**Kick-off: ceiling-mounted spray painting arm**

Furniture and housewares shops ask for a small robot that paints in an existing booth without taking floor space. We will build a six-axis spray painting arm that hangs from the booth's ceiling rail.

**Targets**
- Volume: 300 a year.
- Reach: 710 mm from the vertical axis to the wrist centre. Payload: 6 kg at the tool flange.
- Speed: 240°/s or more on the three main axes and 300°/s or more on the wrist axes, with full payload.
- Turn about the vertical: at least 300°, as parts arrive on two sides.
- Repeatability: ±0.2 mm at the flange.
- Mass: 50 kg at most, for two fitters with a lift table.
- The arm must not drop when power fails.
- Supply: 220 V, 2.5 kW, from a cabinet outside the booth.

**Interfaces**
- Rail pad 190 mm square, with four M10 threads on a 144 mm square. Two 8 mm dowels stand 148 mm apart, 48 mm ahead of the centre.
- Tool flange to ISO 9409-1-31.5-4-M5.
- The customer's automatic gun clamps on an 8 mm rod and takes four 6 mm hoses.

**Booth**
- Water-borne paints that don't burn; no explosion rating is needed.
- Overspray settles on everything. Protection is IP54, and motor cables must be kept out of the spray.
- Paint hoses clog and must be renewable without opening the arm.
- Routine adjustment and wear parts must be reachable while the robot hangs.

**Money and shop**
- Build cost: under €7,000. Tooling must pay for itself within the first year's 300 arms.
- We are a small robot builder with lathes and mills, and we buy in blanks and drives. Our boring head doesn't reach 125 mm. Two fitters do all the assembly.

---

## 1. What 6 kg at full stretch asks of each axis

I budget 13 kg for the upper arm with its drives, 4 kg for the elbow, 3 kg for the forearm and 1.5 kg for the wrist. These are estimates until parts are weighed. With the arm level:

- J2: 9.81 × (6×0.75 + 1.5×0.69 + 3×0.55 + 4×0.37 + 13×0.12) = 100 N m.
- J3: 9.81 × (6×0.41 + 1.5×0.35 + 3×0.21 + 4×0.03) = 37 N m.
- J4 and J5: 6 × 9.81 × 0.0705 = 4.1 N m, about 5 with the wrist.

J1 carries no weight torque, but it swings about 6.7 kg m², and its drive train adds an estimated 8.2.

Reach is 30 mm from J1 to J2, 340 mm to J3, then √(340² + 35²) = 342 mm to the wrist centre: 712 mm. With nearly equal links, the fold angle sets the inner limit, not a difference in length.

## 2. Gears without backlash, and brakes on every motor

Planetary gears cost less, but their backlash at 0.7 m spoils repeatability: one arc minute is 0.2 mm. I take strain wave gears.

| Axis | Static need, N m | Rated / peak, N m | Motor, ratio | Brake at joint, N m |
|---|---|---|---|---|
| J1 | 0 | 137 / 333 | 750 W, 100 | 320 |
| J2 | 100 | 137 / 333 | 750 W, 100 | 320 |
| J3 | 37 | 67 / 157 | 400 W, 100 | 150 |
| J4 | 5 | 19.2 / 43 | 100 W, 80 × 1.25 | 35 |
| J5 | 5 | 16 / 37 | 100 W, 100 | 35 |
| J6 | 0.2 | 5.4 / 18 | 50 W, 50 | 15 |

A size 25 gear at J2 gives only 67 N m against 100, so J2 needs size 32. J1 gets the same size. Its motor can peak at 3 × 2.39 × 100 × 0.6 = 430 N m at the joint, and 430 × 6.7 / 14.9 = 193 N m of that goes through the gear to the arm. Size 25 bears 157 N m.

At 270°/s (4.71 rad/s) J2 lifts with 100 × 4.71 / 0.75 = 628 W, within its 750 W. But that is 1.3 N m at 4,500 rpm, and the motor is rated at 3,000: its torque curve has to confirm it.

## 3. Cables inside, hoses outside

Cables outside would sit in the overspray. Hoses inside would mean opening the arm at each clog. So the cables run inside, eleven of them and an earth wire through J1, and four clear hoses run outside in clips.

This decides J1 and J4: their gears are hollow, and their motors stand beside the axis and drive by belt. A motor on the axis would block the way. The J1 sleeve has a 29 mm bore, which the cables fill by a quarter. Five cables pass J4 in a 15 mm bore.

J2, J3 and J5 need slack: three folds in the upper arm for J2, a coil in the arm's cheek for J3, and two flat coils beside J5 for the J6 leads. A ring with a slot for each cable leads the harness round J2.

A steel guard shuts the column's chamber from below. With open ends it would let spray in, through gaps of 3.8 mm at the far cheek and 0.8 mm at the near one. So its far end is folded up to the roof. Sealing compound fills the folded corners, which are about 3 mm open, and the 0.8 mm at the near cheek. It also lies under the guard's flanges and in the joint of column and cheek. It is free of silicone, which would spoil the paint. Should spray still get in, rubber grommets close base and shoulder off from the chamber.

## 4. A fork at shoulder and elbow

An arm hung from one side needs fewer pieces. But with the arm level, the 333 N m that J1's gear may pass tilts the J2 joint sideways. A second bearing 116 mm from the gear's own turns that into a pair of 333 / 0.116 = 2.9 kN. The gear's bearing alone would take it all as tilt. The second cheek also gives the harness its way into the arm.

The J2 motor sits on its axis inside the arm's barrel, its rear passing through the second bearing. The J3 motor can't do the same. Behind its gear it would end 151 mm from the arm's middle, 75 mm outside the belt cover. It lies across the upper arm instead, with a belt over 150 mm.

The J2 bearing seat is 126 mm, beyond our boring head. It is milled, and the gear is dialled in across its 0.04 mm pilot play before its screws are tightened. Each cheek is centred by its bearing, screwed down, and only then reamed for dowels.

## 5. A wrist that holds its own motor

The three wrist axes meet in one point, and the J6 motor lies across that point. J5 therefore has no through shaft: the wrist hangs between two prongs, each 11.5 mm thick. A housed size 17 gear like J4's is about 55 mm long over its hubs. I use a flat component set 12.5 mm long and carry the wrist in two bearings of its own, one at each prong. It also costs less to buy, but needs more careful fitting. A shim under the hollow stub sets about 80 N of bearing preload, an estimate to be tested.

## 6. A stop that bends before the gear does

J1 turns ±170°, so a lug on the column can meet one pin on the base. An overrun at full speed and reach carries an estimated 165 J. A rigid stop would pass the shock to the gear. The pin is 16 mm mild steel, free at its root in a slot, with a polyurethane buffer. It starts to fold at 16³/6 × 235 / 28 mm = 5.7 kN and ends at an estimated 8.7 kN. With the drive cut off, 8,700 × 0.101 × 8.2 / 14.9 = 484 N m of that passes the gear, which bears 650 for a moment. The bent pin is then drawn out downward and renewed.

## 7. Making 300 a year

- **Links, covers and caps:** A356, sand cast, T6, milled at the seats, painted. Milling the upper arm from solid starts with about 115 × 150 × 480 mm, or 22 kg of aluminium. Pressure die casting would need 14 dies, which 300 arms can't repay. Sand casting asks for draft, cores and machining stock. One cap pattern serves shoulder and elbow.
- **Motor plates, guard, small covers:** laser-cut steel, bent where needed, zinc plated.
- **Forearm hub, adapters, wrist stub, J5 cover, hollow pulleys:** 6061-T6, turned and milled. The J6 plate is milled; the hose plate is laser cut.
- **Tool flange, gun rod, J5 sleeve:** 303 stainless, turned.
- **Stop pin:** S235, turned. **Stub shim:** 304, laser cut.
- **Cable sleeves:** turned acetal. **Cable ring:** PA12, printed from powder, as a mould for its slots and hood would not pay.
- **Gaskets and grommets:** cut NBR sheet.
- **Encoder back-up board:** FR4.
- **Bought:** motors, gears, bearings, belts, the other pulleys, connectors, gun, hoses, clips, screws. The motors are short-frame types wound to order.

## 8. Assembly and work under the ceiling

1. Fit the J1 gear to the base, slide in its motor from the rear, and tension the belt.
2. Add column and stop pin, then the cable guard, its corners filled and its edges laid with sealing compound.
3. Build the upper arm with J2 and J3 drives on the bench; hang it in the column, lay sealing compound on the guard's mouth and the column's face, and close the shoulder cheek on it.
4. Add elbow and J4 drive; close the arm cheek.
5. Add forearm, wrist, J5 and J6 drives, and tool flange.
6. Draw in and tie the harness, plug in the motors, and close the covers.
7. Bolt to the rail, zero the axes at their notches, and fit gun and hoses.

The J1 motor plate is a fork that slides out backward. Its jack screws face the rear lid, so the belt is tensioned and the motor changed while the robot hangs.

## 9. Check against the brief

- **Reach:** met, 712 mm.
- **Payload:** met for static torque at every axis, with the load's centre at the flange; J2 is tightest, 100 of 137 N m.
- **Speed:** to be tested with full payload. The drives are laid out for 270°/s on J1 to J3, 335°/s on J4 and J5, and 540°/s on J6.
- **Turn:** met, 340°.
- **Repeatability, IP54:** to be tested.
- **Mass:** 45 kg estimated; to be weighed.
- **Power failure:** met; each brake holds at least three times its static load. A broken belt at J3, J4 or J5 isn't covered, as their brakes act through it. The manual therefore has these belts renewed every 4,000 hours, about two years of one shift and a cautious figure until a wear test gives their life. It also has the arm hung straight down or propped before anyone works beneath it.
- **Supply:** 220 V motors, 2,150 W in all at their shafts. With losses, brakes and controller, 2.5 kW isn't shown to be enough; the draw over a painting cycle is to be worked out and measured.
- **Interfaces:** met; the ceiling plate is 166 mm square, with M10 holes at 144 mm and dowel holes 148 mm apart, 48 mm ahead. The flange has four M5 on 31.5 mm, the gun rod is 8 mm and the hoses 6 mm.
- **Cables:** met in the arm. They run inside throughout, and the column's chamber is closed to the spray by the guard with its folded end, and by compound in gaps of about 3 mm at most. How tight it is belongs to the IP54 test. The run from the cabinet isn't in the model yet; it needs a closed conduit to the rear lid.
- **Hoses:** met; all four are clipped on outside.
- **Hanging service:** partly missed. Renewing the J1 or J4 belt is bench work, because both go round the harness. Before release, both must be made renewable while the robot hangs. What has to be worked out is where a spare belt can lie round the harness from the start, clear of cables and pulleys, or how the harness can be parted there.
- **Cost, tooling:** not costed. Sand castings, the shared cap pattern, repeated motor sizes and the flat J5 gear serve them. Before release, the parts have to be priced against €7,000, and the patterns against what they save on 300 arms.
- **Volume:** not shown. Two fitters on one shift have 2 × 2,000 / 300 = 13 hours for each arm; a trial build has to be timed.

Trade-offs I accept: the outside hoses hold J4 and J6 to 90° each way while the gun is on. Only J1 has a mechanical stop; the others rely on software. At J2 and J3 I don't accept that, as a fault could swing the arm past its range and into a fitter: both need buffered stops before release. The energy of an overrun, the buffers' stroke and the room for it beyond each software limit have to be worked out first. The model still lacks these stops, the conduit for the cables from the cabinet, and J1 and J4 belts that can be renewed while the robot hangs. The special motors tie us to their supplier.

design.py (build123d, millimetres) builds the pieces and their assembly, and ends with product, the parts list, where each made piece names the folder of its shop programs. Its other words: bodies: what moves as one, the first standing still; joins: how the copies of a body hold; joints: a tree, each at 0 in the pose drawn; couples: gears, screws, belts and cables; cables: drawn only; order: each copy with the way it comes from, and how far; show: about six seconds of the product at work; stands: false if it is held, hung or bolted down; mounted: what a wall, door or bench holds; yearly: how many are made in a year; spec: the ratings, loads, sizes and flows of such a product; drives: what moves each axis; tools: tool points with their payload; tolerances: datums, sizes and fits that matter, by piece. Part 1 of 5:

FILE: design.py
"""Six-axis spray painting arm, 710 mm reach, 6 kg, hung from the ceiling."""

import math
from dataclasses import dataclass, replace
from functools import cache

from build123d import *


# ---------------------------------------------------------------- axes and pose
CEILING = 762  # mounting face above the lowest point of the elbow
J2_DROP, J2_OFFSET = 360, 30  # J2 under the mounting face, and ahead of J1
ARM_LENGTH = 340  # J2 to J3
J4_OFFSET, FOREARM_LENGTH = 35, 340  # J4 beside J3, and J3 to the wrist centre
POSE = {"J1": 7, "J2": -5, "J3": 130.5, "J4": 2, "J5": 57, "J6": 17}  # counted from the arm hanging straight
RANGE = {"J1": (-170, 170), "J2": (-100, 135), "J3": (-120, 156), "J4": (-185, 185), "J5": (-120, 120), "J6": (-350, 350)}

# Every link has its own frame: x along the tilting axes, -y forward.
BASE = Pos(0, 0, CEILING) * Rot(0, 0, -POSE["J1"])
COLUMN = Pos(0, 0, CEILING)
ARM = COLUMN * Pos(0, -J2_OFFSET, -J2_DROP) * Rot(-POSE["J2"], 0, 0)
ELBOW = ARM * Pos(0, 0, -ARM_LENGTH) * Rot(90 - POSE["J3"], 0, 0)
FOREARM = ELBOW * Pos(0, 0, -J4_OFFSET) * Rot(0, POSE["J4"], 0)
WRIST = FOREARM * Pos(0, -FOREARM_LENGTH, 0) * Rot(POSE["J5"], 0, 0)
TOOL = WRIST * Rot(0, POSE["J6"], 0)
J2 = (-J2_OFFSET, -J2_DROP)  # y, z in the column
J3 = (0, -ARM_LENGTH)  # y, z in the upper arm
J4 = (0, -J4_OFFSET)  # x, z in the elbow housing
J5 = (-FOREARM_LENGTH, 0)  # y, z in the forearm


# ---------------------------------------------------------------- planes, patterns and outlines
CENTRE = ((0, 0),)
FAR_OFF = 600  # beyond every piece


def near(x, y=0, z=0):
    """A plane across the tilting axes that looks along +x; its u, v are y, z."""
    return Location(Plane((x, y, z), (0, 1, 0), (1, 0, 0)))


def far(x, y=0, z=0):
    """The same, looking along -x; its u, v are -y, z."""
    return Location(Plane((x, y, z), (0, -1, 0), (-1, 0, 0)))


def ahead(y, x=0, z=0):
    """A plane that looks forward; its u, v are x, z."""
    return Location(Plane((x, y, z), (1, 0, 0), (0, -1, 0)))


def behind(y, x=0, z=0):
    """A plane that looks back; its u, v are -x, z."""
    return Location(Plane((x, y, z), (-1, 0, 0), (0, 1, 0)))


def above(z, x=0, y=0):
    return Pos(x, y, z)


def below(z, x=0, y=0):
    """A plane that looks down; its u, v are -x, y."""
    return Location(Plane((x, y, z), (-1, 0, 0), (0, 0, -1)))


def polar(r, angle, u=0, v=0):
    return (u + r * math.cos(math.radians(angle)), v + r * math.sin(math.radians(angle)))


def circle_of(d, count, start=0):
    return tuple(polar(d / 2, start + 360 * k / count) for k in range(count))


def grid_of(du, dv, u=0, v=0):
    return tuple((u + a * du / 2, v + b * dv / 2) for a, b in ((1, 1), (-1, 1), (-1, -1), (1, -1)))


def flipped(spots):
    """The same spots, seen from the other side."""
    return tuple((-u, v, *rest) for u, v, *rest in spots)[::-1]


def paired(*spots):
    return spots + flipped(spots)


def boxed(du, dv, r, u=0, v=0):
    return tuple((a, b, r) for a, b in grid_of(du - 2 * r, dv - 2 * r, u, v))


def grown(corners, by):
    return tuple((u, v, r + by) for u, v, r in corners)


def rounded(corners):
    """The outline round these circles (u, v, radius), which follow each other anticlockwise."""
    normals, edges = [], []
    for (u0, v0, r0), (u1, v1, r1) in zip(corners, [*corners[1:], corners[0]]):
        normals.append(math.degrees(math.atan2(v1 - v0, u1 - u0) - math.acos((r0 - r1) / math.hypot(u1 - u0, v1 - v0))))
    for k, (u, v, r) in enumerate(corners):
        a, b, (u1, v1, r1) = normals[k - 1], normals[k], corners[(k + 1) % len(corners)]
        edges.append(Edge.make_three_point_arc(polar(r, a, u, v), polar(r, a + (b - a) % 360 / 2, u, v), polar(r, b, u, v)))
        edges.append(Edge.make_line(polar(r, b, u, v), polar(r1, b, u1, v1)))
    return Wire(edges)


def closed_curve(points):
    return Wire([Edge.make_spline([(*p, 0) for p in points], periodic=True, parameters=list(range(len(points) + 1)))])


def oval(u0, u1, v0, v1, n=2.0):
    """A closed outline between these bounds. n: 2 an ellipse, 3 full, 5 nearly square."""
    rays = [(c, s, (abs(c) ** n + abs(s) ** n) ** (-1 / n)) for c, s in circle_of(2, 24, -90)]
    return closed_curve([((u0 + u1 + (u1 - u0) * r * c) / 2, (v0 + v1 + (v1 - v0) * r * s) / 2) for c, s, r in rays])


def curve(points, first, last):
    """A spline that starts and ends along these angles."""
    return Edge.make_spline([(*p, 0) for p in points], [(*polar(1, first), 0), (*polar(1, last), 0)])


def even(rows, count):
    """Rows at even steps, on curves that pass through the given ones and never overshoot them."""
    steps = [math.hypot(b[0] - a[0], max(abs(v - u) for u, v in zip(a[1:], b[1:]))) for a, b in zip(rows, rows[1:])]
    rates = [[(v - u) / h for u, v in zip(a, b)] for a, b, h in zip(rows, rows[1:], steps)]
    slopes = [rates[0], *([2 * p * q / (p + q) if p * q > 0 else 0 for p, q in zip(a, b)] for a, b in zip(rates, rates[1:])), rates[-1]]
    out = []
    for i in range(count):
        s, k = i * sum(steps) / (count - 1), 0
        while k < len(steps) - 1 and s > steps[k]:
            s, k = s - steps[k], k + 1
        t, h = s / steps[k], steps[k]
        out.append([(1 + 2 * t) * (1 - t) ** 2 * a + t * (1 - t) ** 2 * h * p + t * t * (3 - 2 * t) * b + t * t * (t - 1) * h * q
                    for a, b, p, q in zip(rows[k], rows[k + 1], slopes[k], slopes[k + 1])])
    return out


# ---------------------------------------------------------------- tool bodies
def lofted(sections, ruled=False):
    """A solid through (plane, outline) pairs."""
    return Solid.make_loft([at * wire for at, wire in sections], ruled)


def prism(at, corners, z0, z1, taper=0):
    """An outline drawn from z0 to z1, and smaller there by the taper."""
    if taper:
        return lofted(((at * Pos(0, 0, z0), rounded(corners)), (at * Pos(0, 0, z1), rounded(grown(corners, -taper)))), True)
    return Solid.extrude(at * Pos(0, 0, z0) * Face(rounded(corners)), Plane(at).z_dir * (z1 - z0))


def rod(at, d, z0, z1, u=0, v=0):
    return Solid.make_cylinder(d / 2, abs(z1 - z0), Plane(at * Pos(u, v, min(z0, z1))))


def block(x=(-FAR_OFF, FAR_OFF), y=(-FAR_OFF, FAR_OFF), z=(-FAR_OFF, FAR_OFF)):
    return Solid.make_box(x[1] - x[0], y[1] - y[0], z[1] - z[0], Plane((x[0], y[0], z[0])))


def turned(at, outline):
    """A solid of revolution about a plane's normal, from (diameter, height) corners."""
    return at * Solid.revolve(Face(Wire.make_polygon([(d / 2, 0, z) for d, z in outline])), 360, Axis.Z)


def blended(a, b, radius, common=False):
    """Two bodies as one, or what they have in common, rounded where their faces cross."""
    body = (a & b if common else a + b).solid()
    skins = a.shell(), b.shell()
    return body.fillet(radius, [e for e in body.edges() if all(skin.distance_to(e.position_at(0.3)) < 0.01 for skin in skins)])


# ---------------------------------------------------------------- screwed joints, pins and seats
PITCH = {3: 0.5, 4: 0.7, 5: 0.8, 6: 1, 8: 1.25, 10: 1.5}
CLEARANCE = {3: 3.4, 4: 4.5, 5: 5.5, 6: 6.6, 10: 11}  # ISO 273 medium
POCKET = {3: 6.5, 4: 8, 5: 10, 6: 11}
HEAD = {3: 5.5, 4: 7, 5: 8.5, 6: 10, 10: 16}  # ISO 4762
BUTTON_HEAD = {3: (5.7, 1.65), 4: (7.6, 2.2), 6: (10.5, 3.3)}  # ISO 7380
SOCKET = {3: 2.5, 4: 3, 5: 4, 6: 5, 10: 8}
DRILL_POINT = 0.3  # of the diameter, at 118 degrees
LEAD_IN = 0.5
EDGE_BREAK = 0.3  # of cut edges that a hand meets
SLIP = 0.04  # play of a pilot or a loose dowel
CLOSE = 0.005  # play of the pilots that alone centre a part of J5, or J3's reducer on the second bearing of its fork
PRESS = 0.02  # interference of a dowel, a sleeve or a small bearing
BEARING_PRESS, WRIST_PRESS, PILOT_PRESS = 0.06, 0.025, 0.01  # of the forks' bearings in aluminium, which grows away from them when warm; retaining compound goes on their seats
NOTCH_RUN = 12  # of a screw's notch, from the screw to beyond the cover's edge
MARK_WIDTH, MARK_DEPTH, MARK_RUN = 3, 2, 6  # of the zero marks: a gauge plate drops into both of a seam when its axis stands at 0


@dataclass(frozen=True, eq=False)
class Bolts:
    """Screws that go into the face "at"; their heads bear "grip" above it. "wall": the thread runs through this much."""
    name: str
    size: int
    length: float
    at: Location
    spots: tuple
    grip: float
    wall: float = 0
    standard: str = "ISO4762"
    wide: float = 0  # of the heads' pockets, if they are wider than usual
    outward: tuple = ()  # the angles at which the pockets run out as notches

    @property
    def pocket(self):
        return self.wide or POCKET[self.size]

    @property
    def thread_depth(self):
        return math.ceil(2 * (max(self.length - self.grip, self.wall) + 2.1 * PITCH[self.size])) / 2

    @property
    def drill_depth(self):
        return self.thread_depth + math.ceil(3.4 * PITCH[self.size]) / 2

    @property
    def heads(self):
        return [self.at * Pos(u, v, self.grip) for u, v in self.spots]

    def seen_from(self, place):
        """The joint in the coordinates of a piece that stands at this place."""
        return replace(self, at=place.inverse() * self.at)


@dataclass(frozen=True, eq=False)
class Dowels:
    """ISO 2338 pins across the face "at": pressed in below it, a slip fit above."""
    name: str
    d: float
    length: float
    at: Location
    spots: tuple
    play: float = SLIP

    def hole(self, slip):
        return self.d + self.play if slip else self.d - PRESS

    @property
    def depth(self):
        return self.length / 2 + 1

    def seen_from(self, place):
        return replace(self, at=place.inverse() * self.at)


@dataclass(frozen=True, eq=False)
class Seat:
    """A machined bore with a flat floor; its mouth lies in the plane "at"."""
    name: str
    at: Location
    d: float
    depth: float
    lead: float = LEAD_IN


# ---------------------------------------------------------------- features, used inside a BuildPart
def cut(*solids):
    add(list(solids), mode=Mode.SUBTRACT)


def keep(solid):
    add(solid, mode=Mode.INTERSECT)


def boss(at, d, z0, z1, spots=CENTRE, mode=Mode.ADD):
    with BuildSketch(Plane(at).offset(z0)) as rounds:
        with Locations(*spots):
            Circle(d / 2)
    extrude(rounds.sketch, z1 - z0, mode=mode)


def bore(at, d, z0, z1, spots=CENTRE):
    boss(at, d, z0, z1, spots, Mode.SUBTRACT)


def pad(at, corners, z0, z1, mode=Mode.ADD):
    with BuildSketch(Plane(at).offset(z0)) as outline:
        add(Face(rounded(corners)))
    extrude(outline.sketch, z1 - z0, mode=mode)


def pocket(at, corners, z0, z1):
    pad(at, corners, z0, z1, Mode.SUBTRACT)


def spin(corners, at=Location(), mode=Mode.ADD):
    """Revolves (diameter, height) corners about a plane's normal."""
    with BuildSketch(Plane(at * Rot(90, 0, 0))) as section:
        add(Face(Wire.make_polygon([(d / 2, z) for d, z in corners])))
    revolve(section.sketch, Axis(at), mode=mode)


def slots(at, spots, angle, travel, d, z0, z1):
    with BuildSketch(Plane(at).offset(z0)) as holes:
        with Locations(*spots):
            SlotCenterToCenter(travel, d, angle)
    extrude(holes.sketch, z1 - z0, mode=Mode.SUBTRACT)


def seat(*seats):
    for s in seats:
        mouth = ((s.d, -s.lead), (s.d + 2 * s.lead + 0.2, 0.1)) if s.lead else ((s.d, 0.1),)
        spin(((0, 0.1), (0, -s.depth), (s.d, -s.depth), *mouth), s.at, Mode.SUBTRACT)


def blind_holes(at, spots, d, depth, pilot, drilled):
    """Tapped or reamed holes, which end in their drill's point."""
    hole = ((0, 0.1), (d, 0.1), (d, -depth), (pilot, -depth), (pilot, -drilled), (0, -drilled - DRILL_POINT * pilot))
    cut(*(turned(at * Pos(u, v), hole) for u, v in spots))


def tapped(*joints):
    for b in joints:
        blind_holes(b.at, b.spots, b.size, b.thread_depth, b.size - PITCH[b.size], b.drill_depth)


def cleared(b, pockets_to=0):
    """Clearance holes, with pockets for the heads if the metal stands higher than their seat."""
    bore(b.at, CLEARANCE[b.size], -0.1, b.grip + 0.1, b.spots)
    for spot, angle in zip(b.spots, b.outward):
        slots(b.at, (polar(NOTCH_RUN / 2, angle, *spot),), angle, NOTCH_RUN, b.pocket, b.grip, pockets_to)
    if pockets_to and not b.outward:
        bore(b.at, b.pocket, b.grip, pockets_to, b.spots)


def bosses(b, radius, z0, z1):
    """Takes a cover's screw bosses, each tied to the wall, out of its hollow."""
    for spot, angle in zip(b.spots, b.outward):
        pocket(b.at, ((*spot, radius), (*polar(NOTCH_RUN + 6, angle, *spot), radius + 4)), z0, z1)


def mark_at(face, radius, angle):
    return face * Rot(0, 0, angle) * Pos(radius, 0, 0)


def zero_marks(*places):
    """Notches in the edge of a seam's face, which run out along their x."""
    for at in places:
        slots(at, ((MARK_RUN / 2, 0),), 0, MARK_RUN, MARK_WIDTH, -MARK_DEPTH, 1)


def other_side(at, spots):
    return at * Rot(0, 180, 0), flipped(spots)


def reamed(pins, slip=False):
    blind_holes(*(other_side(pins.at, pins.spots) if slip else (pins.at, pins.spots)), pins.hole(slip), pins.depth, pins.d - 0.2, pins.depth + 1)


def reamed_through_cheek(pins):
    """What the reamer, which comes through the cheek, leaves in its fork."""
    d = pins.hole(False)
    cut(*(turned(pins.at * Pos(u, v), ((0, 0.1), (d, 0.1), (d, -pins.depth), (0, -pins.depth - DRILL_POINT * (pins.d - 0.2)))) for u, v in pins.spots))


# ---------------------------------------------------------------- bought drives
GASKET, GASKET_GAP = 1, 0.8  # NBR sheet, free and squeezed
SLOT_TRAVEL = 3  # of the motor plates that tension the belts
FLOAT = 0.5  # a fork's second bearing slides on its neck, and has this room along it
NECK_PLAY = 0.04  # and this play across it
SLEEVE_PRESS, FLANGE_PLAY = 0.08, 0.1  # of the acetal sleeves, whose flanges are shut in
GROMMET, GROMMET_SQUEEZE = 5, 0.3  # thickness, and oversize a side
LANE, THIN_LANE, J4_LANES = 5.6, 4.8, circle_of(8.4, 5)  # between cables that lie side by side; the five that pass J4
EFFICIENCY, HOLLOW_EFFICIENCY = 0.75, 0.6  # of a reducer with its belt; a hollow shaft's large bearings take more
OVERLOAD = 3  # a motor's peak over its rated torque


@dataclass(frozen=True)
class Motor:
    """AC servo with brake, absolute encoder and two flying leads, or two sockets in their place. Lengths count back from the flange face."""
    watts: int
    torque: float
    brake: float
    frame: float
    pilot: float
    circle: float
    screw: int
    flange: float
    shaft: float
    shaft_length: float
    body_end: float
    brake_end: float
    length: float
    cap: float
    leads: float
    grams: int
    sockets: bool = False

    @property
    def end_screw(self):
        """The thread in the shaft's end."""
        return {19: 6, 14: 5, 8: 3}[self.shaft]


# Short-frame robot servos, wound to order, as the links leave no room for general-purpose ones; frames, pilots, bolt circles and shaft diameters are the catalogues'.
# Their rotors give the rated torques at an air-gap shear of 22 kPa or less
MOTOR_750 = Motor(750, 2.39, 3.2, 80, 70, 90, 5, 7, 19, 28, 52, 90, 110, 52, 42, 3500)
MOTOR_400 = Motor(400, 1.27, 1.5, 60, 50, 70, 4, 6, 14, 16.5, 52, 76, 96, 40, 86, 1800)
MOTOR_100 = Motor(100, 0.32, 0.35, 40, 30, 46, 4, 5, 8, 14, 48, 70, 84, 34, 64, 650)
MOTOR_50 = Motor(50, 0.16, 0.3, 38, 30, 45, 3, 5, 8, 16, 42, 62, 78, 34, 33, 480, True)  # its sockets lie flush, so it slides into the wrist; they then face the hollow stub
PILOT_HEIGHT, LEAD_SPACING, SOCKET_SPACING = 2.5, 14, 17


@dataclass(frozen=True)
class Plug:
    """Keyed in-line connector with a latch: the socket ends the harness, the plug a motor's lead. No two kinds mate."""
    name: str
    rating: str
    cable: float
    width: float
    height: float
    length: float
    latch: float


LARGE_PLUG = Plug("Large power", "6 poles, 4.2 mm pitch, 600 V 13 A", 5, 14, 10, 33, 2.5)
SMALL_PLUG = Plug("Small power", "6 poles, 3 mm pitch, 600 V 5 A", 4, 10, 7.4, 25, 1.4)
ENCODER_PLUG = Plug("Encoder", "8 poles, 2 mm pitch, 100 V 2 A", 4, 10, 6, 22, 1.4)
# The two leads that J5 bends are spares of their own, with these plugs at the J6 motor; a moulded boot takes the lead's pull and bending off the contacts
WRIST_PLUGS = {"J6 power": Plug("J6 power", "6 poles, 2 mm pitch, 250 V 3 A", 3.5, 11, 6.5, 16, 1.4), "J6 encoder": Plug("J6 encoder", "8 poles, 1.25 mm pitch, 50 V 1 A", 3.5, 9, 6.5, 16, 1.4)}
BOOT = 6


@dataclass(frozen=True)
class Cable:
    """A cable of the harness and its lanes: column and row in the J1 grommet, y in the cheek grommet, radius round the J2 encoder."""
    name: str
    d: float
    column: float
    row: int
    y: float = 0
    radius: float = 0

    @property
    def at_j1(self):
        return self.column * LANE, self.row * LANE

    @property
    def plugged(self):
        """Those of J2 and J3 have their plugs under the shoulder cover, and lie there under the others."""
        return self.name[:2] in ("J2", "J3")

    @property
    def layer(self):
        """Its x where it turns down under the shoulder cover; a plug's back lies under the through cables."""
        return (77 if "encoder" in self.name else 74.5) if self.plugged else 81


# in the order in which they pass the J2 ring, from the front
HARNESS = (Cable("user", 4, 1.5, -1, -15, 45.5), Cable("J6 encoder", 4, 1.5, 0, -10, 41), Cable("J3 power", 5, -1.5, -1, -13, 39.5), Cable("J6 power", 4, -0.5, -1, -5, 36.5),
           Cable("J3 encoder", 4, 0.5, -1, -4.5, 33), Cable("J5 encoder", 4, 0.5, 0, 0, 32), Cable("J5 power", 4, -0.5, 0, 5, 36.5), Cable("J4 encoder", 4, 1.5, 1, 10, 41),
           Cable("J4 power", 4, -0.5, 1, 14.4, 44.6), Cable("J2 encoder", 4, 0.5, 1, 4, 39), Cable("J2 power", 5, -1.5, 1, 12.5, 44.4))
EARTH_WIRE = Cable("earth", 3.6, -1.5, 0)


@dataclass(frozen=True)
class Reducer:
    """Strain wave gear. Heights count from its seat toward the output."""
    size: int
    ratio: int
    rated: float
    peak: float
    housing: tuple  # steps of (diameter, from, to), the rearmost first
    output: float
    face: float
    hub: float  # height at which the output's hub ends and its cup begins
    cup: float
    cup_end: float
    shaft: float
    shaft_end: float
    bore: float
    grams: tuple  # housing, output, wave generator


UNIT_1 = Reducer(32, 100, 137, 333, ((115, -32.5, 0), (147, 0, 11), (112, 11, 18)), 97, 25, 6, 82, -24, 54, -35.5, 36, (2600, 1020, 740))
UNIT_2 = Reducer(32, 100, 137, 333, ((113, -8, 0), (138, 0, 15), (113, 15, 36)), 80, 40, 22, 80, -5, 36, -7, 0, (2050, 660, 490))
UNIT_3 = Reducer(25, 100, 67, 157, ((85, -15, 0), (110, 0, 7), (90, 7, 15)), 76, 19, 6, 63, -11, 14, -28.5, 0, (790, 460, 250))
UNIT_4 = Reducer(17, 80, 22, 43, ((60, -28, 0), (79, 0, 7), (62, 7, 17)), 54, 20, 9, 43, -20, 32, -35.5, 19, (600, 190, 210))
# J5 has a flat component set, 12.5 long, without housing or bearings; its output is the flexspline's boss
UNIT_5 = Reducer(17, 100, 16, 37, ((60, -5, 0),), 27.2, 7.5, 5.5, 42.6, -4.8, 8, -19, 0, (55, 20, 50))
# J6 has a gear head round a cup set, housed to order at the diameter of the tool flange
UNIT_6 = Reducer(14, 50, 5.4, 18, ((30, -2, 0), (50, 0, 22)), 36, 24, 17, 35, 2.5, 14, -1, 0, (160, 70, 40))
GREASE_MOUTH, GREASE_GAP = 26, 1  # its back is open, so that grease from the nipple reaches the wave generator's bearing and the teeth


@dataclass(frozen=True)
class Belt:
    """HTD belt. The motor's pulley has as many teeth as the reducer's, or the fewer given."""
    pitch: int
    teeth: int
    width: float
    centres: float
    fewer: int = 0

    @property
    def at_motor(self):
        return replace(self, teeth=self.fewer or self.teeth)

    @property
    def outside(self):
        return round(self.teeth * self.pitch / math.pi - {3: 0.76, 5: 1.14}[self.pitch], 2)

    @property
    def groove(self):
        return {3: 2, 5: 3.5}[self.pitch]

    @property
    def grooves(self):
        return circle_of(self.outside - 2 * {3: 1.28, 5: 2.16}[self.pitch] + self.groove, self.teeth)

    @property
    def length(self):
        return round(2 * self.centres + (self.teeth + self.at_motor.teeth) * self.pitch / 2)


BELT_1, BELT_3, BELT_4, BELT_5 = Belt(5, 40, 15, 75), Belt(5, 24, 9, 150), Belt(3, 40, 6, 45, 32), Belt(3, 24, 6, 114)
BEARING_2, BEARING_3, BEARING_5 = (110, 126, 8), (100, 116, 8), (40, 52, 7)  # bore, outside, width
NEAR_BEARING, INPUT_BEARING, PILOT_BEARING = (35, 44, 5), (12, 21, 5), (5, 11, 5)  # of J5: 6707, 6801, 685

# ---------------------------------------------------------------- base
PLATE_SIDE, PLATE_THICK, PLATE_CORNER, PLATE_BOLTS = 166, 13, 2, 144
BOLT_SEAT, BOLT_SEAT_D, BOLT_SEAT_SPREAD = 11, 70, 176  # back-faced corners
WASHER = (10.5, 20, 2)  # ISO 7089: bore, outside, thickness
J1_SEAM, SEAM_GAP, COLUMN_RADIUS = -204, 1, 87
BASE_FLARE = ((80, -8), (80, -70), (81.5, -125), (84, -170), (COLUMN_RADIUS + 0.6, J1_SEAM - 6))  # radius, z
LID_FACE, LID_BACK, BOX_FULL = 128, 180, 2.7  # y of the rear lid's joint and of its back
# The box leaves a socket of 18 its way to the rear bolts.
BOX_ROWS = ((20, 62, -202, -15), (85, 62, -201, -15), (LID_FACE, 64, -188, -15.5), (LID_FACE + 8, 64.2, -184, -16))  # y, half width, bottom, top
LID_ROWS = ((LID_FACE - 6, 64.5, -190, -15), (LID_FACE, 64, -187, -15.5), (155, 61, -171, -17.5), (LID_BACK - 5, 57, -160, -20), (LID_BACK + 3, 53, -153, -24))
BASE_WALL, LID_WALL, LID_BACK_WALL, BASE_MOUTH = 7, 4.5, 6, 132
NAME_PAD, NAME_PAD_HEIGHT = boxed(97, 36, 4, -19.5, -84.5), 1.2  # y, z on the barrel's near side
NAME_PAD_HOLES = [Rot(0, 0, -52) * near(BASE_FLARE[0][0] + NAME_PAD_HEIGHT, 0, z) for z in (-74, -95)]
J1_SEAT, BULKHEAD = -197, 12
J1_PLATE_Z, J1_PLATE_THICK, J1_PAD = -142, 5, 16
LEDGE_RIB_FACE, LEDGE_RIB_WIDTH = 69.5, 26  # x and width of the ribs through which the bulkhead feeds the motor plate's ledges as they freeze
J1_OUTPUT = J1_SEAT - UNIT_1.face
J1_HUB = J1_SEAT - UNIT_1.shaft_end
UNIT_1_AT = below(J1_SEAT)
MOTOR_1_AT = below(J1_PLATE_Z + J1_PLATE_THICK, 0, BELT_1.centres)
BELT_1_AT = below(J1_PLATE_Z - 11, 0, BELT_1.centres) * Rot(0, 0, -90)
CELL_ROW = 2.5  # of the back-up cell on its board
BASE_COVER_SEAT = Seat("cover recess", above(0), 151, 4.5, 0)
BASE_COVER_THICK = 1.5
J1_FLANGE_SEAT = Seat("J1 flange recess", below(J1_SEAM), 149, J1_SEAT - J1_SEAM)
J1_BORE = Seat("J1 pilot", UNIT_1_AT, 115 + SLIP, BULKHEAD + 0.5)
LUG_ANGLE = -10
LUG_ROWS = ((COLUMN_RADIUS - 3, 13, -207, -238), (COLUMN_RADIUS + 3, 9.2, -209, -233), (COLUMN_RADIUS + 10, 5.6, -211, -228), (COLUMN_RADIUS + 19, 3.2, -214, -223))  # radius, half width, top, bottom
# The stop's pin is of mild steel. An overrun at full speed and reach brings 165 J, 91 of them from the drive train. The pin stands free in a slot, so the lug has 28 mm of lever
# on it and folds it some 42 degrees at 5.6 to 8.7 kN: under 80 MPa in the lug, and 490 N m in the reducer, which bears 650 for a moment. It is then drawn out downward and renewed.
STOP_AT = Rot(0, 0, LUG_ANGLE) * below(J1_SEAM, 0, 101)  # opposite the column's lug
STOP_PIN, STOP_BOSS, STOP_DEPTH, STOP_LENGTH = 16, 36, 37, 30  # pin, its boss, its depth in it and its length below it
STOP_SLOT, STOP_ROOT, STOP_BUFFER = (28, 18), 14, (22, 25)  # the slot's centres and width, its depth; the buffer's diameter and length
STOP_FLAT, STOP_FLAT_WIDTH = 1.5, 8  # a notch in the pin, in which the set screw holds it up
BASE_MARK = mark_at(below(J1_SEAM), COLUMN_RADIUS - 2, 0)
CONNECTORS = paired((17, -101))  # on the lid's back
CONNECTOR_HOLE, CONNECTOR_SPOTS = boxed(24, 73, 3.5), grid_of(17.5, 86)  # of a bulkhead housing of size 16A
BOARD_SIZE, BOARD_CORNER, BOARD_AT = (76, 38, 1.6), 3, ahead(160, 0, -55)

CEILING_BOLTS = Bolts("Ceiling bolt", 10, 30, below(0), grid_of(PLATE_BOLTS, PLATE_BOLTS), BOLT_SEAT + WASHER[2])
CEILING_DOWELS = Dowels("Ceiling dowel", 8, 10, below(0), paired((74, -48)), 0)  # holes only
BASE_COVER_SCREWS = Bolts("Base cover screw", 3, 8, above(-BASE_COVER_SEAT.depth), circle_of(141, 4, 45), GASKET_GAP + BASE_COVER_THICK, standard="ISO7380")
J1_FLANGE_SCREWS = Bolts("J1 flange screw", 5, 20, UNIT_1_AT, circle_of(132, 12, 15), 11, BULKHEAD)
FIXTURE_SPOTS = tuple(spot for spot in J1_FLANGE_SCREWS.spots if abs(spot[0]) < 20)  # notches in the mouth let screws reach these holes
# The J1 motor is fitted, and its belt tensioned, from the rear lid alone. The plate's prongs slide in under two shoulder screws, which stay in the base. In each of its two ears
# a hollow screw jacks it back from a boss, and a screw through that one locks it
J1_PLATE_HALF, J1_PRONG_TIP, J1_SLACK = 50.5, 6, 4  # the plate can go this far toward the reducer
J1_EAR_FACE, J1_EAR_TOP, J1_EAR_EDGES = 121, -112, (36, 53)  # y of the ears' inner face, z of their ends, x of their edges
JACK, JACK_PITCH, JACK_LENGTH, JACK_BORE, JACK_SOCKET = 8, 1, 12, 4.3, 5
SHOULDER = (7, J1_PLATE_THICK + 0.15, 11, 2.7)  # DIN 923: diameter and length of the shoulder, and of the head
J1_PLATE_SCREWS = Bolts("J1 plate screw", 5, 7, above(J1_PLATE_Z), paired((43, 15)), 0, standard="DIN923")
J1_LOCK_SCREWS = Bolts("J1 lock screw, thread lock", 4, 20, behind(J1_EAR_FACE - J1_SLACK - 1), paired((47, -124)), JACK_LENGTH, outward=(0, 180))
J1_MOTOR_SCREWS = Bolts("J1 motor screw", 5, 12, MOTOR_1_AT * Rot(0, 180, 0), circle_of(MOTOR_750.circle, 4, 45), MOTOR_750.flange, J1_PLATE_THICK)
J1_PULLEY_SCREWS = Bolts("J1 pulley screw, thread lock", 4, 20, above(J1_HUB), circle_of(45, 6), 13)
LID_SCREWS = Bolts("Lid screw", 4, 16, behind(LID_FACE), paired((48, -45), (57.5, -101), (48, -157)), 8, wide=10, outward=(35, 0, -35, 215, 180, 145))
CONNECTOR_SCREWS = Bolts("Connector screw", 3, 8, behind(LID_BACK), tuple((u + du, v + dv) for u, v in CONNECTORS for du, dv in CONNECTOR_SPOTS), 3, LID_BACK_WALL)
BOARD_SCREWS = Bolts("Board screw", 3, 6, BOARD_AT, grid_of(68, 30), BOARD_SIZE[2])
TERMINAL_THICK, TERMINAL_ENTRY = 1.6, (14, 0, 2.1)  # crimp ring terminal for 2.5 mm2
BASE_EARTH_SCREW = Bolts("Base earth screw", 4, 8, behind(LID_FACE), ((24, -171),), TERMINAL_THICK, outward=(270,))
BASE_POSTS = Bolts("Base harness post", 6, 8, above(J1_PLATE_Z), paired((44, -20)), 0, standard="post")
BASE_CLIP_SCREW = Bolts("Base clip screw", 4, 8, far(-BASE_FLARE[0][0] - 4, 0, -60), CENTRE, 1.5, BASE_WALL + 4)
STOP_SCREW = Bolts("Stop set screw, thread lock", 5, 10, behind(STOP_AT.position.Y + STOP_PIN / 2 - STOP_FLAT + 10, STOP_AT.position.X, -174), CENTRE, 0, standard="ISO4026")

# ---------------------------------------------------------------- column
SHOULDER_RADIUS = 73
COLUMN_ROWS = ((J1_SEAM + 6, COLUMN_RADIUS, 0, COLUMN_RADIUS), (-228, 87.6, 0, 88), (-255, 89, -3, 94), (-280, 91.5, -12, 110), (-305, 95.5, -23, 132), (-330, 100, -29, 155),
               (-J2_DROP, 103, -J2_OFFSET, 172), (-395, 101.5, -J2_OFFSET, 172), (-442, 90, -J2_OFFSET, 172))  # z, half width, middle, half depth
PEAR_ROWS = ((0, 75, -70, 66), (28, 74.3, -69, 65), (57, SHOULDER_RADIUS, -67, 62), (82, 67.5, -60, 53), (110, 57, -48, 40))  # x, radius at J2, neck front and back
NECK_Z, SCOOP_Z = -278, -239
BARREL_HALF, CHEEK_FACE, FAR_CHEEK, SHOULDER_JOINT, COLUMN_CAP = 53, 54, -54.5, 66, -89  # x
CHEEK_TOP, ROOF = -225, -264  # z
LEDGE_Z, LEDGE = -281, 2.5  # between the roof and this ledge the far cheek's inner face stands back
LEDGE_NOTCH, LEDGE_NOTCH_RUN, LEDGE_NOTCH_SIZE = mark_at(near(FAR_CHEEK, *J2), 66, 90), 15, (2, 1)  # from the ledge down behind the arm's barrel: width, depth
COLUMN_WALL, COVER_WALL, COLUMN_FLOOR = 7, 4, -232
SKIRT_ROOM, SKIRT_FLOOR, CHAMBER, CHANNEL = 152, -216, 88, 40
NOSE_ROOM, NOSE_FLOOR, J2_SEAT = 118, -75.5, -38
J2_OUTPUT = J2_SEAT - UNIT_2.face
SLEEVE_1 = (29, 34, 48, 2.5, 94, 11)  # bore, tube, flange, flange thickness, length, nose
J1_PILOT = Seat("J1 output pilot", above(SKIRT_FLOOR), UNIT_1.output + SLIP, SKIRT_FLOOR - J1_OUTPUT, 0)
SLEEVE_SEAT = Seat("sleeve recess", above(J1_OUTPUT), SLEEVE_1[2] + 0.2, SLEEVE_1[3] + FLANGE_PLAY, 0)
SLEEVE_HOLE = Seat("cable hole", above(J1_OUTPUT), SLEEVE_1[1] - SLEEVE_PRESS, J1_OUTPUT - COLUMN_FLOOR + 0.5, 0)
J2_PILOT = Seat("J2 output pilot", near(NOSE_FLOOR, *J2), UNIT_2.output + SLIP, NOSE_FLOOR - J2_OUTPUT)
CHEEK_BORE = Seat("cable bore", near(SHOULDER_JOINT, *J2), 102, SHOULDER_JOINT - BARREL_HALF + BEARING_2[2] + 0.5)
CHANNEL_Z = -258  # of the harness
CHEEK_WINDOW = boxed(CHANNEL, 38, 8, 0, CHANNEL_Z - 1)
CHEEK_ROWS, RING_LAYERS = (-264, -271), (83.2, 77.8)  # z in the cheek grommet and x round the J2 ring, of the through cables and of the plugged ones
# The ring holds the harness in the cheek's spigot, where the arm points in the middle of its range. Its hood covers brake and encoder, which turn with the arm
RING_GAP, RING_WALL, RING_PILOT, RING_LENGTH = 1.5, 1.5, CHEEK_BORE.d - 0.4, 12
RING_RADIUS, RING_STEP, RING_SLOT, RING_EAR_ANGLES, RING_EAR = 46, 8, 12, (169, 310, 357), 11
RING_ANGLES = [270 - sum(RANGE["J2"]) / 2 + RING_STEP * (k - len(HARNESS) // 2) for k in range(len(HARNESS))]
RING_AT = near(BARREL_HALF - BEARING_2[2] + 1, *J2)
DRAIN_AT, DRAIN = far(-SKIRT_ROOM / 2, 0, SKIRT_FLOOR + 2), 4  # lets out what runs into the skirt
COLUMN_MARK, CHEEK_MARK = mark_at(above(J1_SEAM - SEAM_GAP), COLUMN_RADIUS - 2, 180), mark_at(far(CHEEK_FACE, *J2), SHOULDER_RADIUS - 2, 180)
GUARD_THICK, GUARD_DEPTH, GUARD_SIDES, GUARD_HALF, GUARD_LENGTH = 1.5, 16, (-24, 32), 52, 106.4  # its mouth stands 0.8 off the near cheek, which sealing compound fills
HOSE_BOSS, HOSE_PLATE = near(101, -12, -265), (44, 22, 3)
CAP_RADIUS, CAP_TIP, CAP_WALL = 59, 16, 3.8
CAP_ROWS = ((-3, 59.6), (2.5, 58.2), (6, 51), (9.5, 34), (11.5, 12))  # height, radius
COLUMN_CAP_AT = far(COLUMN_CAP, *J2)

J1_OUTPUT_SCREWS = Bolts("J1 output screw", 5, 16, below(J1_OUTPUT), circle_of(72, 12, 15), 9)
CHEEK_SCREWS = Bolts("Column cheek screw", 6, 16, near(CHEEK_FACE), paired((30, -234), (46, -253)), 5.5)
# A cheek goes on loose, so that its bearing centres it, and is screwed down while the link is swung. Only then are the dowels' holes reamed through it into its fork
CHEEK_DOWELS = Dowels("Column dowel", 6, 20, near(CHEEK_FACE), paired((29, -254)))
COVER_ANGLES = (147, 191, 235, 285, 335, 20)
COVER_SCREWS = Bolts("Shoulder cover screw", 4, 30, near(SHOULDER_JOINT), tuple(polar(58, a, *J2) for a in COVER_ANGLES), 22, 12, wide=10, outward=COVER_ANGLES)
COVER_NECK_SCREWS = Bolts("Shoulder neck screw", 4, 20, near(SHOULDER_JOINT), ((-55, -288), (34, -288)), 12, 12, wide=10, outward=(180, 0))
COVER_TOP_SCREWS = Bolts("Shoulder top screw", 4, 12, near(SHOULDER_JOINT), paired((43, -233)), 5, 12, wide=10, outward=(0, 180))
J2_OUTPUT_SCREWS = Bolts("J2 output screw", 6, 20, far(J2_OUTPUT, *J2), circle_of(64, 12, 15), 8)
GUARD_SCREWS = Bolts("Guard screw", 4, 8, below(ROOF), grid_of(74, 88), GUARD_THICK, standard="ISO7380")
EARTH_SCREWS = Bolts("Earth screw", 3, 6, ahead(GUARD_SIDES[0] + GUARD_THICK, 0, ROOF - GUARD_DEPTH / 2), paired((24, 0)), GUARD_THICK, standard="ISO7380")
COLUMN_EARTH_SCREWS = Bolts("Column earth screw", 4, 8, below(COLUMN_FLOOR - 4), (polar(25, 30), polar(25, -30)), TERMINAL_THICK, wide=12)
HOSE_PLATE_SCREW = Bolts("Hose plate screw", 6, 12, HOSE_BOSS, CENTRE, HOSE_PLATE[2], standard="ISO7380")
COLUMN_CLIP_SCREW = Bolts("Column clip screw", 4, 8, far(COLUMN_CAP, 0, -270), CENTRE, 1.5, COLUMN_WALL)  # its hoses pass 34 mm clear of the stop's pin
CAP_SPOTS = ((0, 67.5), *paired(polar(54.5, 32), polar(52.5, -18)), (0, -52.5))
COLUMN_CAP_SCREWS = Bolts("Column cap screw", 3, 8, COLUMN_CAP_AT, CAP_SPOTS, 3.2, standard="ISO7380", wide=8)
RING_SCREWS = Bolts("Ring screw", 4, 10, CHEEK_BORE.at, tuple(polar(57, angle) for angle in RING_EAR_ANGLES), 3, standard="ISO7380")

# ---------------------------------------------------------------- upper arm
ELBOW_RADIUS, ARM_CROWN, ARM_EDGE_RADIUS = 62, 5, 2.5
ARM_EDGE = ((-90, -41, 52), (-138, -33, 50), (-188, -29.5, 52), (-235, -34, 54), (-280, -48, 58))  # z, front, back
ARM_WIDTH = ((80, 44), (-40, 43), (-100, 44), (-145, 49), (-188, 58), (-235, 68), (-280, 79), (-ARM_LENGTH, 87), (-410, 87))  # z, half width
GROOVE = ((-20, 11, -3), (-55, 11, 2.5), (-90, 9, 2.5), (-135, 8, 2.5), (-165, 15, 3), (-200, 27, 3), (-235, 38, 3.5), (-260, 40, 5))  # z, half width, depth
ARM_ROOM = ((-40, 37, 37, -50, 52), (-90, 39, 39, -33, 44), (-138, 42, 45.5, -25, 42), (-165, 44, 51, -22, 43), (-190, 44, 52, -21.5, 43.5), (-230, 44, 52, -21.5, 43.5))  # z, far, near, front, back
BARREL_FOOT, FORK_HALF, ARCH_Z, ARM_CHEEK_TOP, STUB_END, ARM_CAP = -85, 44.5, -280.5, -190, -266, 84
BELT_FACE, BELT_COVER_TOP, BELT_COVER_ROUND = -52, -124, 60
# Over the motor's pulley the cover stands about 12 mm outside the waist's outline
BELT_COVER_ROWS = ((BELT_FACE + 4, 0.6, -2), (-59, 3.8, 4), (-67, 7, 15), (-73, 12, 29), (-75.5, 21, 42))  # x, inset, set-back of the top
BARREL_ROOM, BARREL_RING, BARREL_MOUTH, BARREL_LIP = 134, -19, 120, 41
J2_ADAPTER, J3_SEAT, J3_BOSS, J3_PLATE_THICK, J3_MOTOR_Y = 12, -40, 110, 4, 11
J3_OUTPUT = J3_SEAT + UNIT_3.face
J3_MOTOR = (J3_MOTOR_Y, math.sqrt(BELT_3.centres ** 2 - J3_MOTOR_Y ** 2) - ARM_LENGTH)
J2_BACK = J2_SEAT - UNIT_2.housing[0][1]
UNIT_2_AT, MOTOR_2_AT = far(J2_SEAT), far(J2_BACK + J2_ADAPTER) * Rot(0, 0, 90)
UNIT_3_AT, MOTOR_3_AT = near(J3_SEAT, *J3), far(BELT_FACE, *J3_MOTOR)
BELT_3_AT = far(-62.5, *J3_MOTOR) * Rot(0, 0, math.degrees(math.asin(J3_MOTOR_Y / BELT_3.centres)) - 90)
J2_FLANGE_SEAT = Seat("J2 flange recess", far(-BARREL_HALF), 138.4, BARREL_HALF + J2_SEAT, 0)
J2_BORE = Seat("J2 pilot", UNIT_2_AT, 113 + SLIP, BARREL_RING - J2_SEAT + 0.5)
J2_BEARING_SEAT = Seat("J2 bearing seat", near(BARREL_HALF), BEARING_2[1] - BEARING_PRESS, BEARING_2[2])
J3_BORE = Seat("J3 pilot", UNIT_3_AT, 85 + SLIP, J3_SEAT - BELT_FACE + 0.5)
MOTOR_3_WINDOW = boxed(63, 67, 5, *J3_MOTOR)
ARM_WINDOW, CHEEK_ROOM, SPIGOT_3_BORE = boxed(42, 34, 6, J3_MOTOR_Y, -213), 96, 90
ARM_CAP_AT = near(ARM_CAP, *J3) * Rot(0, 0, -17)
ARM_CHEEK_GAP, PRONG_CLEARED = 2, J3_BOSS + 40.6  # under the arm's ledge; the circle that is milled clear of the elbow housing
ARM_MARKS = mark_at(near(BARREL_HALF), SHOULDER_RADIUS - 2, 0), mark_at(near(-FORK_HALF, *J3), ELBOW_RADIUS - 0.5, 240)

J2_FLANGE_SCREWS = Bolts("J2 flange screw", 6, 20, UNIT_2_AT, circle_of(125, 12, 15), 8.5)
J2_ADAPTER_SCREWS = Bolts("J2 adapter screw", 5, 16, near(J2_BACK), circle_of(100, 4), 6.5)
J2_MOTOR_SCREWS = Bolts("J2 motor screw", 5, 16, near(J2_BACK + J2_ADAPTER), circle_of(MOTOR_750.circle, 4, 45), MOTOR_750.flange, J2_ADAPTER)
J2_END_SCREW = Bolts("J2 end screw, thread lock", MOTOR_750.end_screw, 16, MOTOR_2_AT * Pos(0, 0, MOTOR_750.shaft_length), CENTRE, 4)  # holds the wave generator
J3_FLANGE_SCREWS = Bolts("J3 flange screw", 4, 16, UNIT_3_AT, circle_of(102, 12, 15), 7, J3_SEAT - BELT_FACE)
J3_PLATE_SCREWS = Bolts("J3 plate screw", 4, 12, MOTOR_3_AT, paired((8, -40), (20, 40)), J3_PLATE_THICK, 9, "ISO7380")
J3_MOTOR_SCREWS = Bolts("J3 motor screw", 4, 10, near(BELT_FACE, *J3_MOTOR), circle_of(MOTOR_400.circle, 4, 45), MOTOR_400.flange, J3_PLATE_THICK)
BELT_COVER_ANGLES = (30, 150, 210, 270, 330)
BELT_COVER_SPOTS = ((-4, -130.5), (29.5, -250), (-48, -250), *(polar(56, angle, *J3) for angle in BELT_COVER_ANGLES))
BELT_COVER_SCREWS = Bolts("Belt cover screw", 4, 12, far(BELT_FACE), BELT_COVER_SPOTS, 4.5, 11, outward=(90, 10, 175, *BELT_COVER_ANGLES))
CHEEK_WASHER = (6.4, 11, 1.6)  # ISO 7092: bore, outside, thickness
ARM_CHEEK_TOP_SCREWS = Bolts("Arm cheek top screw", 6, 25, near(CHEEK_FACE), ((-20, -204), (43, -204)), 5 + CHEEK_WASHER[2], wide=12, outward=(195, -15))
ARM_CHEEK_SEATS = replace(ARM_CHEEK_TOP_SCREWS, grip=ARM_CHEEK_TOP_SCREWS.grip - CHEEK_WASHER[2])
ARM_CHEEK_SCREWS = Bolts("Arm cheek screw", 6, 25, near(CHEEK_FACE), ((-27, -257), (43, -257)), 15, 16, wide=12, outward=(195, -15))
# This cheek's dowels are hollow and go round its two upper screws; they are reamed in while the lower screws hold it
ARM_DOWELS, DOWEL_BORE = Dowels("Arm dowel", 8, 8, ARM_CHEEK_TOP_SCREWS.at, ARM_CHEEK_TOP_SCREWS.spots), 6.3
ARM_CAP_SCREWS = Bolts("Arm cap screw", 3, 8, ARM_CAP_AT, CAP_SPOTS, 3.2, standard="ISO7380", wide=8)
ARM_POST = Bolts("Arm harness post", 4, 6, near(56.5), ((-1, -287.5),), 0, standard="post", wide=11)  # in the mouth of the cheek's channel
ARM_CLIP_SCREW = Bolts("Arm clip screw", 4, 8, far(BELT_COVER_ROWS[-1][0] - 3, 5, -262), CENTRE, 1.5, 8)

# ---------------------------------------------------------------- elbow housing
ELBOW_HALF, J4_SEAM, NECK_RADIUS = 43, -109, 42.5
ELBOW_ROWS = ((25, 30, -50, -10, 2.4), (-15, 39, -73, 0, 2.5), (-55, 42, -77, 7, 2.4),
              *((y, NECK_RADIUS, -J4_OFFSET - NECK_RADIUS, NECK_RADIUS - J4_OFFSET, 2) for y in (-90, J4_SEAM - 4)))  # y, half width, bottom, top, fullness
ELBOW_PADS = ((-15, -76), (-60, -80))  # y, z
ELBOW_WALL, ELBOW_WEB, ELBOW_LIP, ELBOW_MOUTH = 4.5, -12, 31, 110
ELBOW_RECESS, ELBOW_RECESS_FLOOR, J4_SEAT, J4_RING = 114, -24, -90.5, -74
ELBOW_RECESS_STEP, ELBOW_RECESS_INNER = ELBOW_RECESS_FLOOR - 3.5, 93
J4_OUTPUT = J4_SEAT - UNIT_4.face
J4_HUB = J4_SEAT - UNIT_4.shaft_end
J4_MOTOR_X, BRACKET_THICK, BRACKET_FACE = 14, 3, -39
J4_MOTOR = (J4_MOTOR_X, math.sqrt(BELT_4.centres ** 2 - J4_MOTOR_X ** 2) - J4_OFFSET)
UNIT_4_AT, MOTOR_4_AT = ahead(J4_SEAT, *J4), ahead(BRACKET_FACE, *J4_MOTOR) * Rot(0, 0, 180)
BELT_4_AT = ahead(-50.5, *J4_MOTOR) * Rot(0, 0, -90 - math.degrees(math.asin(J4_MOTOR_X / BELT_4.centres)))
J3_PILOT = Seat("J3 output pilot", far(ELBOW_RECESS_FLOOR), UNIT_3.output + CLOSE, J3_OUTPUT - ELBOW_RECESS_FLOOR)
ELBOW_DATUM = Seat("datum bore", near(ELBOW_WEB), 16, ELBOW_WEB - J3_OUTPUT + 0.5, 0)  # bored with the bearing's seat; the pilot behind the web is bored about it
J3_BEARING_SEAT = Seat("J3 bearing seat", near(ELBOW_HALF), BEARING_3[1] - BEARING_PRESS, BEARING_3[2])
ELBOW_WEB_FACE = Seat("web face", near(ELBOW_WEB + 2), 104, 2, 0)
J4_FLANGE_SEAT = Seat("J4 flange recess", ahead(J4_SEAM, *J4), 79.4, J4_SEAT - J4_SEAM, 0)
J4_BORE = Seat("J4 pilot", UNIT_4_AT, 60 + SLIP, J4_RING - J4_SEAT + 0.5)

ELBOW_MARKS = mark_at(far(-ELBOW_HALF), ELBOW_RADIUS - 0.5, 30), mark_at(ahead(J4_SEAM, *J4), NECK_RADIUS - 2, 180)

J3_OUTPUT_SCREWS = Bolts("J3 output screw", 4, 12, near(J3_OUTPUT), circle_of(57, 12, 15), 4.8)
J4_FLANGE_SCREWS = Bolts("J4 flange screw", 3, 16, UNIT_4_AT, circle_of(71, 12, 15), 7)
J4_PULLEY_SCREWS = Bolts("J4 pulley screw, thread lock", 3, 10, BELT_4_AT * Pos(BELT_4.centres, 0, -50.5 - J4_HUB) * Rot(0, 180, 0), circle_of(25.5, 6), 5.5)
BRACKET_SCREWS = Bolts("J4 bracket screw, thread lock", 4, 8, near(ELBOW_WEB), ((-20, 34), (18, 36)), BRACKET_THICK)
J4_MOTOR_SCREWS = Bolts("J4 motor screw", 4, 12, behind(BRACKET_FACE, *J4_MOTOR), circle_of(MOTOR_100.circle, 2, 45), MOTOR_100.flange)  # with nuts
ELBOW_POST = Bolts("Elbow harness post", 4, 6, near(ELBOW_WEB), ((-34, -21.5),), 0, standard="post")

# ---------------------------------------------------------------- forearm
FOREARM_HALF, FOREARM_ROOT, FOREARM_RADIUS, FORK_ROOT, WRIST_GAP = 42, 40.5, 36.5, -266, 30.5
COVER_END, COVER_CORNER = -179, 10
NEAR_COVER_ROWS = ((-3, 0.2, -1), (5, 0.9, 4), (10, 4, 10), (15.5, 11, 17), (19.5, 21, 25))  # height, inset, set-back of the rear end
FAR_COVER_ROWS = ((-3, 0.2, -1), (4, 1, 2), (9, 3, 6), (12, 8, 11), (13.5, 17, 18))
FOREARM_COVER_WALL = 3.4
FOREARM_ROOM = ((-128, 26, 26), (-150, 34, 31.5), (-190, 35, 31), (-222, 35, 29), (-258, 35, 28))  # y, half width, half height
HUB_D, HUB_THICK, HUB_SPIGOT, FOREARM_MOUTH, ROOT_HOLE = 68, 7, 30, 52, 50
ROOT_CORE = 46  # the hole in the fork's root is cored this small and drilled to size, as the blanking plug holds and seals in it
SLEEVE_4 = (15, 18, 23, 1.9, 67, 10)
HUB_RECESS, SPIGOT_HEIGHT = SLEEVE_4[3] + FLANGE_PLAY, 1.7  # in the J4 unit's output; the hub's spigot stops short of its floor
J5_SEAT, J5_PLATE_THICK = 36, 4
J5_OUTPUT = J5_SEAT - UNIT_5.face
J5_MOTOR = (BELT_5.centres - FOREARM_LENGTH, 0)
UNIT_5_AT, MOTOR_5_AT = far(J5_SEAT, *J5), near(FOREARM_HALF, *J5_MOTOR)
BELT_5_AT = near(51.5, *J5_MOTOR) * Rot(0, 0, 180)
HUB_AT = ahead(J4_OUTPUT)
HUB_SEAT = Seat("hub seat", behind(J4_SEAM - SEAM_GAP), HUB_D + SLIP, J4_SEAM - SEAM_GAP - J4_OUTPUT + HUB_THICK)
SPLINE_PLAY = 0.06  # in which the circular spline centres itself on its mesh
J5_FLANGE_SEAT = Seat("J5 spline pilot", near(FOREARM_HALF, *J5), UNIT_5.housing[0][0] + SPLINE_PLAY, FOREARM_HALF - J5_SEAT, 0.3)
J5_SLEEVE, J5_COVER_THICK = 48, 3.5
SPLINE_PILOT = (46, 1.5)  # diameter and height of the ring on the circular spline's back, on which the cover is centred
J5_BORE = Seat("J5 sleeve's bore", near(J5_SEAT, *J5), J5_SLEEVE - PRESS, J5_SEAT - WRIST_GAP + 0.5)
J5_COVER_AT = near(J5_SEAT - UNIT_5.housing[0][1], *J5)
STUB_PILOT, STUB_FLANGE, STUB_THICK, STUB_HOLE = 42.4, 54.6, 3, 32
STUB_RECESS = Seat("stub's recess", far(-FOREARM_HALF, *J5), STUB_FLANGE + 0.4, 5)  # leaves the room under the cover to the coils of the J6 leads
STUB_BORE = Seat("stub bore", STUB_RECESS.at * Pos(0, 0, -STUB_RECESS.depth), STUB_PILOT + CLOSE, FOREARM_HALF - STUB_RECESS.depth - WRIST_GAP + 0.5)
# J5's two bearings stand in opposition, and the stub is too long by the shim. Shims are kept from 0.1 to 1 in steps of 0.02: the one that goes in is 0.05 thinner
# than the gap under the flange with the stub pushed home, so the prongs spring and hold both bearings under about 80 N, with no end float
SHIM = 0.5
STUB_AT = STUB_BORE.at * Pos(0, 0, SHIM)
MOTOR_5_WINDOW, CABLE_WINDOW = boxed(47, 43, 4, *J5_MOTOR), boxed(70, 42, 6, -225.5, 0)
SOCKET_AT, SOCKET_PLATE, SOCKET_Y, SOCKET_HOLE = below(-37, 0, -220), (26, 60, 2), -10, 16
SOCKET_RECESS = boxed(SOCKET_PLATE[0] + 4, SOCKET_PLATE[1] + 4, 6)
NAME_STRIP, ARC_BOSS = boxed(72, 14, 1.5, -266, 0), (-300, 21, 36, 5)  # arc: centre y, radius, half angle, width
BADGE_HOLES, BADGE_HOLE = ((-313, 7), (-313, -7)), (2, 1.5)  # diameter, depth
FOREARM_MARKS = mark_at(HUB_SEAT.at, FOREARM_ROOT - 1, 0), mark_at(below(-FOREARM_RADIUS - 0.5, -WRIST_GAP, J5[0]), -1, 180)

J4_OUTPUT_SCREWS = Bolts("J4 output screw", 3, 12, HUB_AT, circle_of(40, 12, 15), HUB_THICK)
HUB_SCREWS = Bolts("Hub screw", 3, 10, behind(J4_OUTPUT - HUB_THICK), circle_of(59.5, 8, 22.5), 3.7)
J5_FLANGE_SCREWS = Bolts("J5 flange screw", 3, 14, J5_BORE.at, circle_of(54, 8, 22.5), J5_COVER_THICK - UNIT_5.housing[0][1], J5_SEAT - WRIST_GAP)
J5_PLATE_SCREWS = Bolts("J5 plate screw", 3, 10, MOTOR_5_AT, ((-30, 17), (-30, -17), (-3, -26), (-3, 26)), J5_PLATE_THICK, 9, "ISO7380")
J5_MOTOR_SCREWS = Bolts("J5 motor screw", 4, 10, far(FOREARM_HALF, *J5_MOTOR), circle_of(MOTOR_100.circle, 2, 45), MOTOR_100.flange, J5_PLATE_THICK)
STUB_SCREWS = Bolts("Stub screw", 3, 10, STUB_BORE.at, circle_of(48.8, 4, 45), SHIM + STUB_THICK, standard="ISO7380")
LEAD_CLIP_SCREWS = Bolts("Lead clip screw", 3, 6, far(-FOREARM_HALF, -292), ((0, -10), (0, 10)), 0.8)
LEAD_CLIP_REACH, LEAD_CLIP_HEIGHT = 7, 2.6  # of the lead in its clip
FOREARM_POST = Bolts("Forearm harness post", 4, 6, far(36), ((196.5, -13),), 0, 8, "post", wide=9)  # its tie keeps J4's twist from the plugs and the user socket
COVER_EDGE = 32.7
FOREARM_COVER_SPOTS = ((-FOREARM_LENGTH - COVER_EDGE, 0), *((y, side * z) for y, z in ((-FOREARM_LENGTH, COVER_EDGE), (-272, COVER_EDGE), (-208, COVER_EDGE), (-187, 26)) for side in (1, -1)))
NEAR_COVER_SCREWS = Bolts("Near cover screw", 3, 10, near(FOREARM_HALF), FOREARM_COVER_SPOTS, 4.5)
FAR_COVER_SCREWS = Bolts("Far cover screw", 3, 10, far(-FOREARM_HALF), flipped(FOREARM_COVER_SPOTS), 4.5)
SOCKET_SCREWS = Bolts("Socket plate screw", 3, 8, SOCKET_AT, grid_of(18, 52), GASKET_GAP + SOCKET_PLATE[2], 9, "ISO7380")
FOREARM_CLIP_SCREW = Bolts("Forearm clip screw", 4, 8, far(-FOREARM_HALF - FAR_COVER_ROWS[-1][0] - 3, -285, 10), CENTRE, 1.5, 12)

# ---------------------------------------------------------------- wrist and tool
WRIST_RADIUS, WRIST_HALF, WRIST_NOSE, NOSE_SIDE = 35, 29.5, -33, 55
TAIL_ROWS = ((5, 28.6, 32), (42, 27.5, 29.5), (56, 25, 26), (64, 19.5, 20), (68, 10, 10.5))  # y, half width, half height
WRIST_ROOM, WRIST_ROOM_END, WRIST_MOUTH = boxed(41, 41, 6.5), 62, 47
J6_PLATE_SIDE, J6_PLATE_THICK = 54, 7
J6_SEAT = WRIST_NOSE - J6_PLATE_THICK
J6_OUTPUT = J6_SEAT - UNIT_6.face
UNIT_6_AT, MOTOR_6_AT = ahead(J6_SEAT), ahead(WRIST_NOSE) * Rot(0, 0, 90)
J5_PILOT = Seat("J5 output pilot", near(WRIST_HALF), UNIT_5.output + CLOSE, WRIST_HALF - J5_OUTPUT, 0.3)
J5_BEARING_SEAT = Seat("J5 bearing seat", far(-WRIST_HALF), BEARING_5[1] - WRIST_PRESS, BEARING_5[2])
J5_PILOT_SEAT = Seat("J5 pilot bearing seat", near(J5_OUTPUT), PILOT_BEARING[1] - PILOT_PRESS, PILOT_BEARING[2], 0.3)
NECK_FOOT, NECK_SHOULDER, WRIST_GROOVE = J5_OUTPUT - NEAR_BEARING[2], NEAR_BEARING[0] + 2.5, J5_SLEEVE + 1  # round the near bearing's neck
SHAFT_PLAY = 0.1  # of the J5 wave generator's shaft between its two bearings
WRIST_MARK = mark_at(far(-WRIST_HALF), WRIST_RADIUS - 1, 270)
FLANGE_D, FLANGE_THICK, FLANGE_LIP = 50, 6.5, 1.5
FLANGE_CIRCLE, FLANGE_RIM, FLANGE_RECESS, FLANGE_STEP = 31.5, 40, 20, 4.5  # ISO 9409-1-31.5-4-M5
FLANGE_AT = ahead(J6_OUTPUT - FLANGE_THICK)
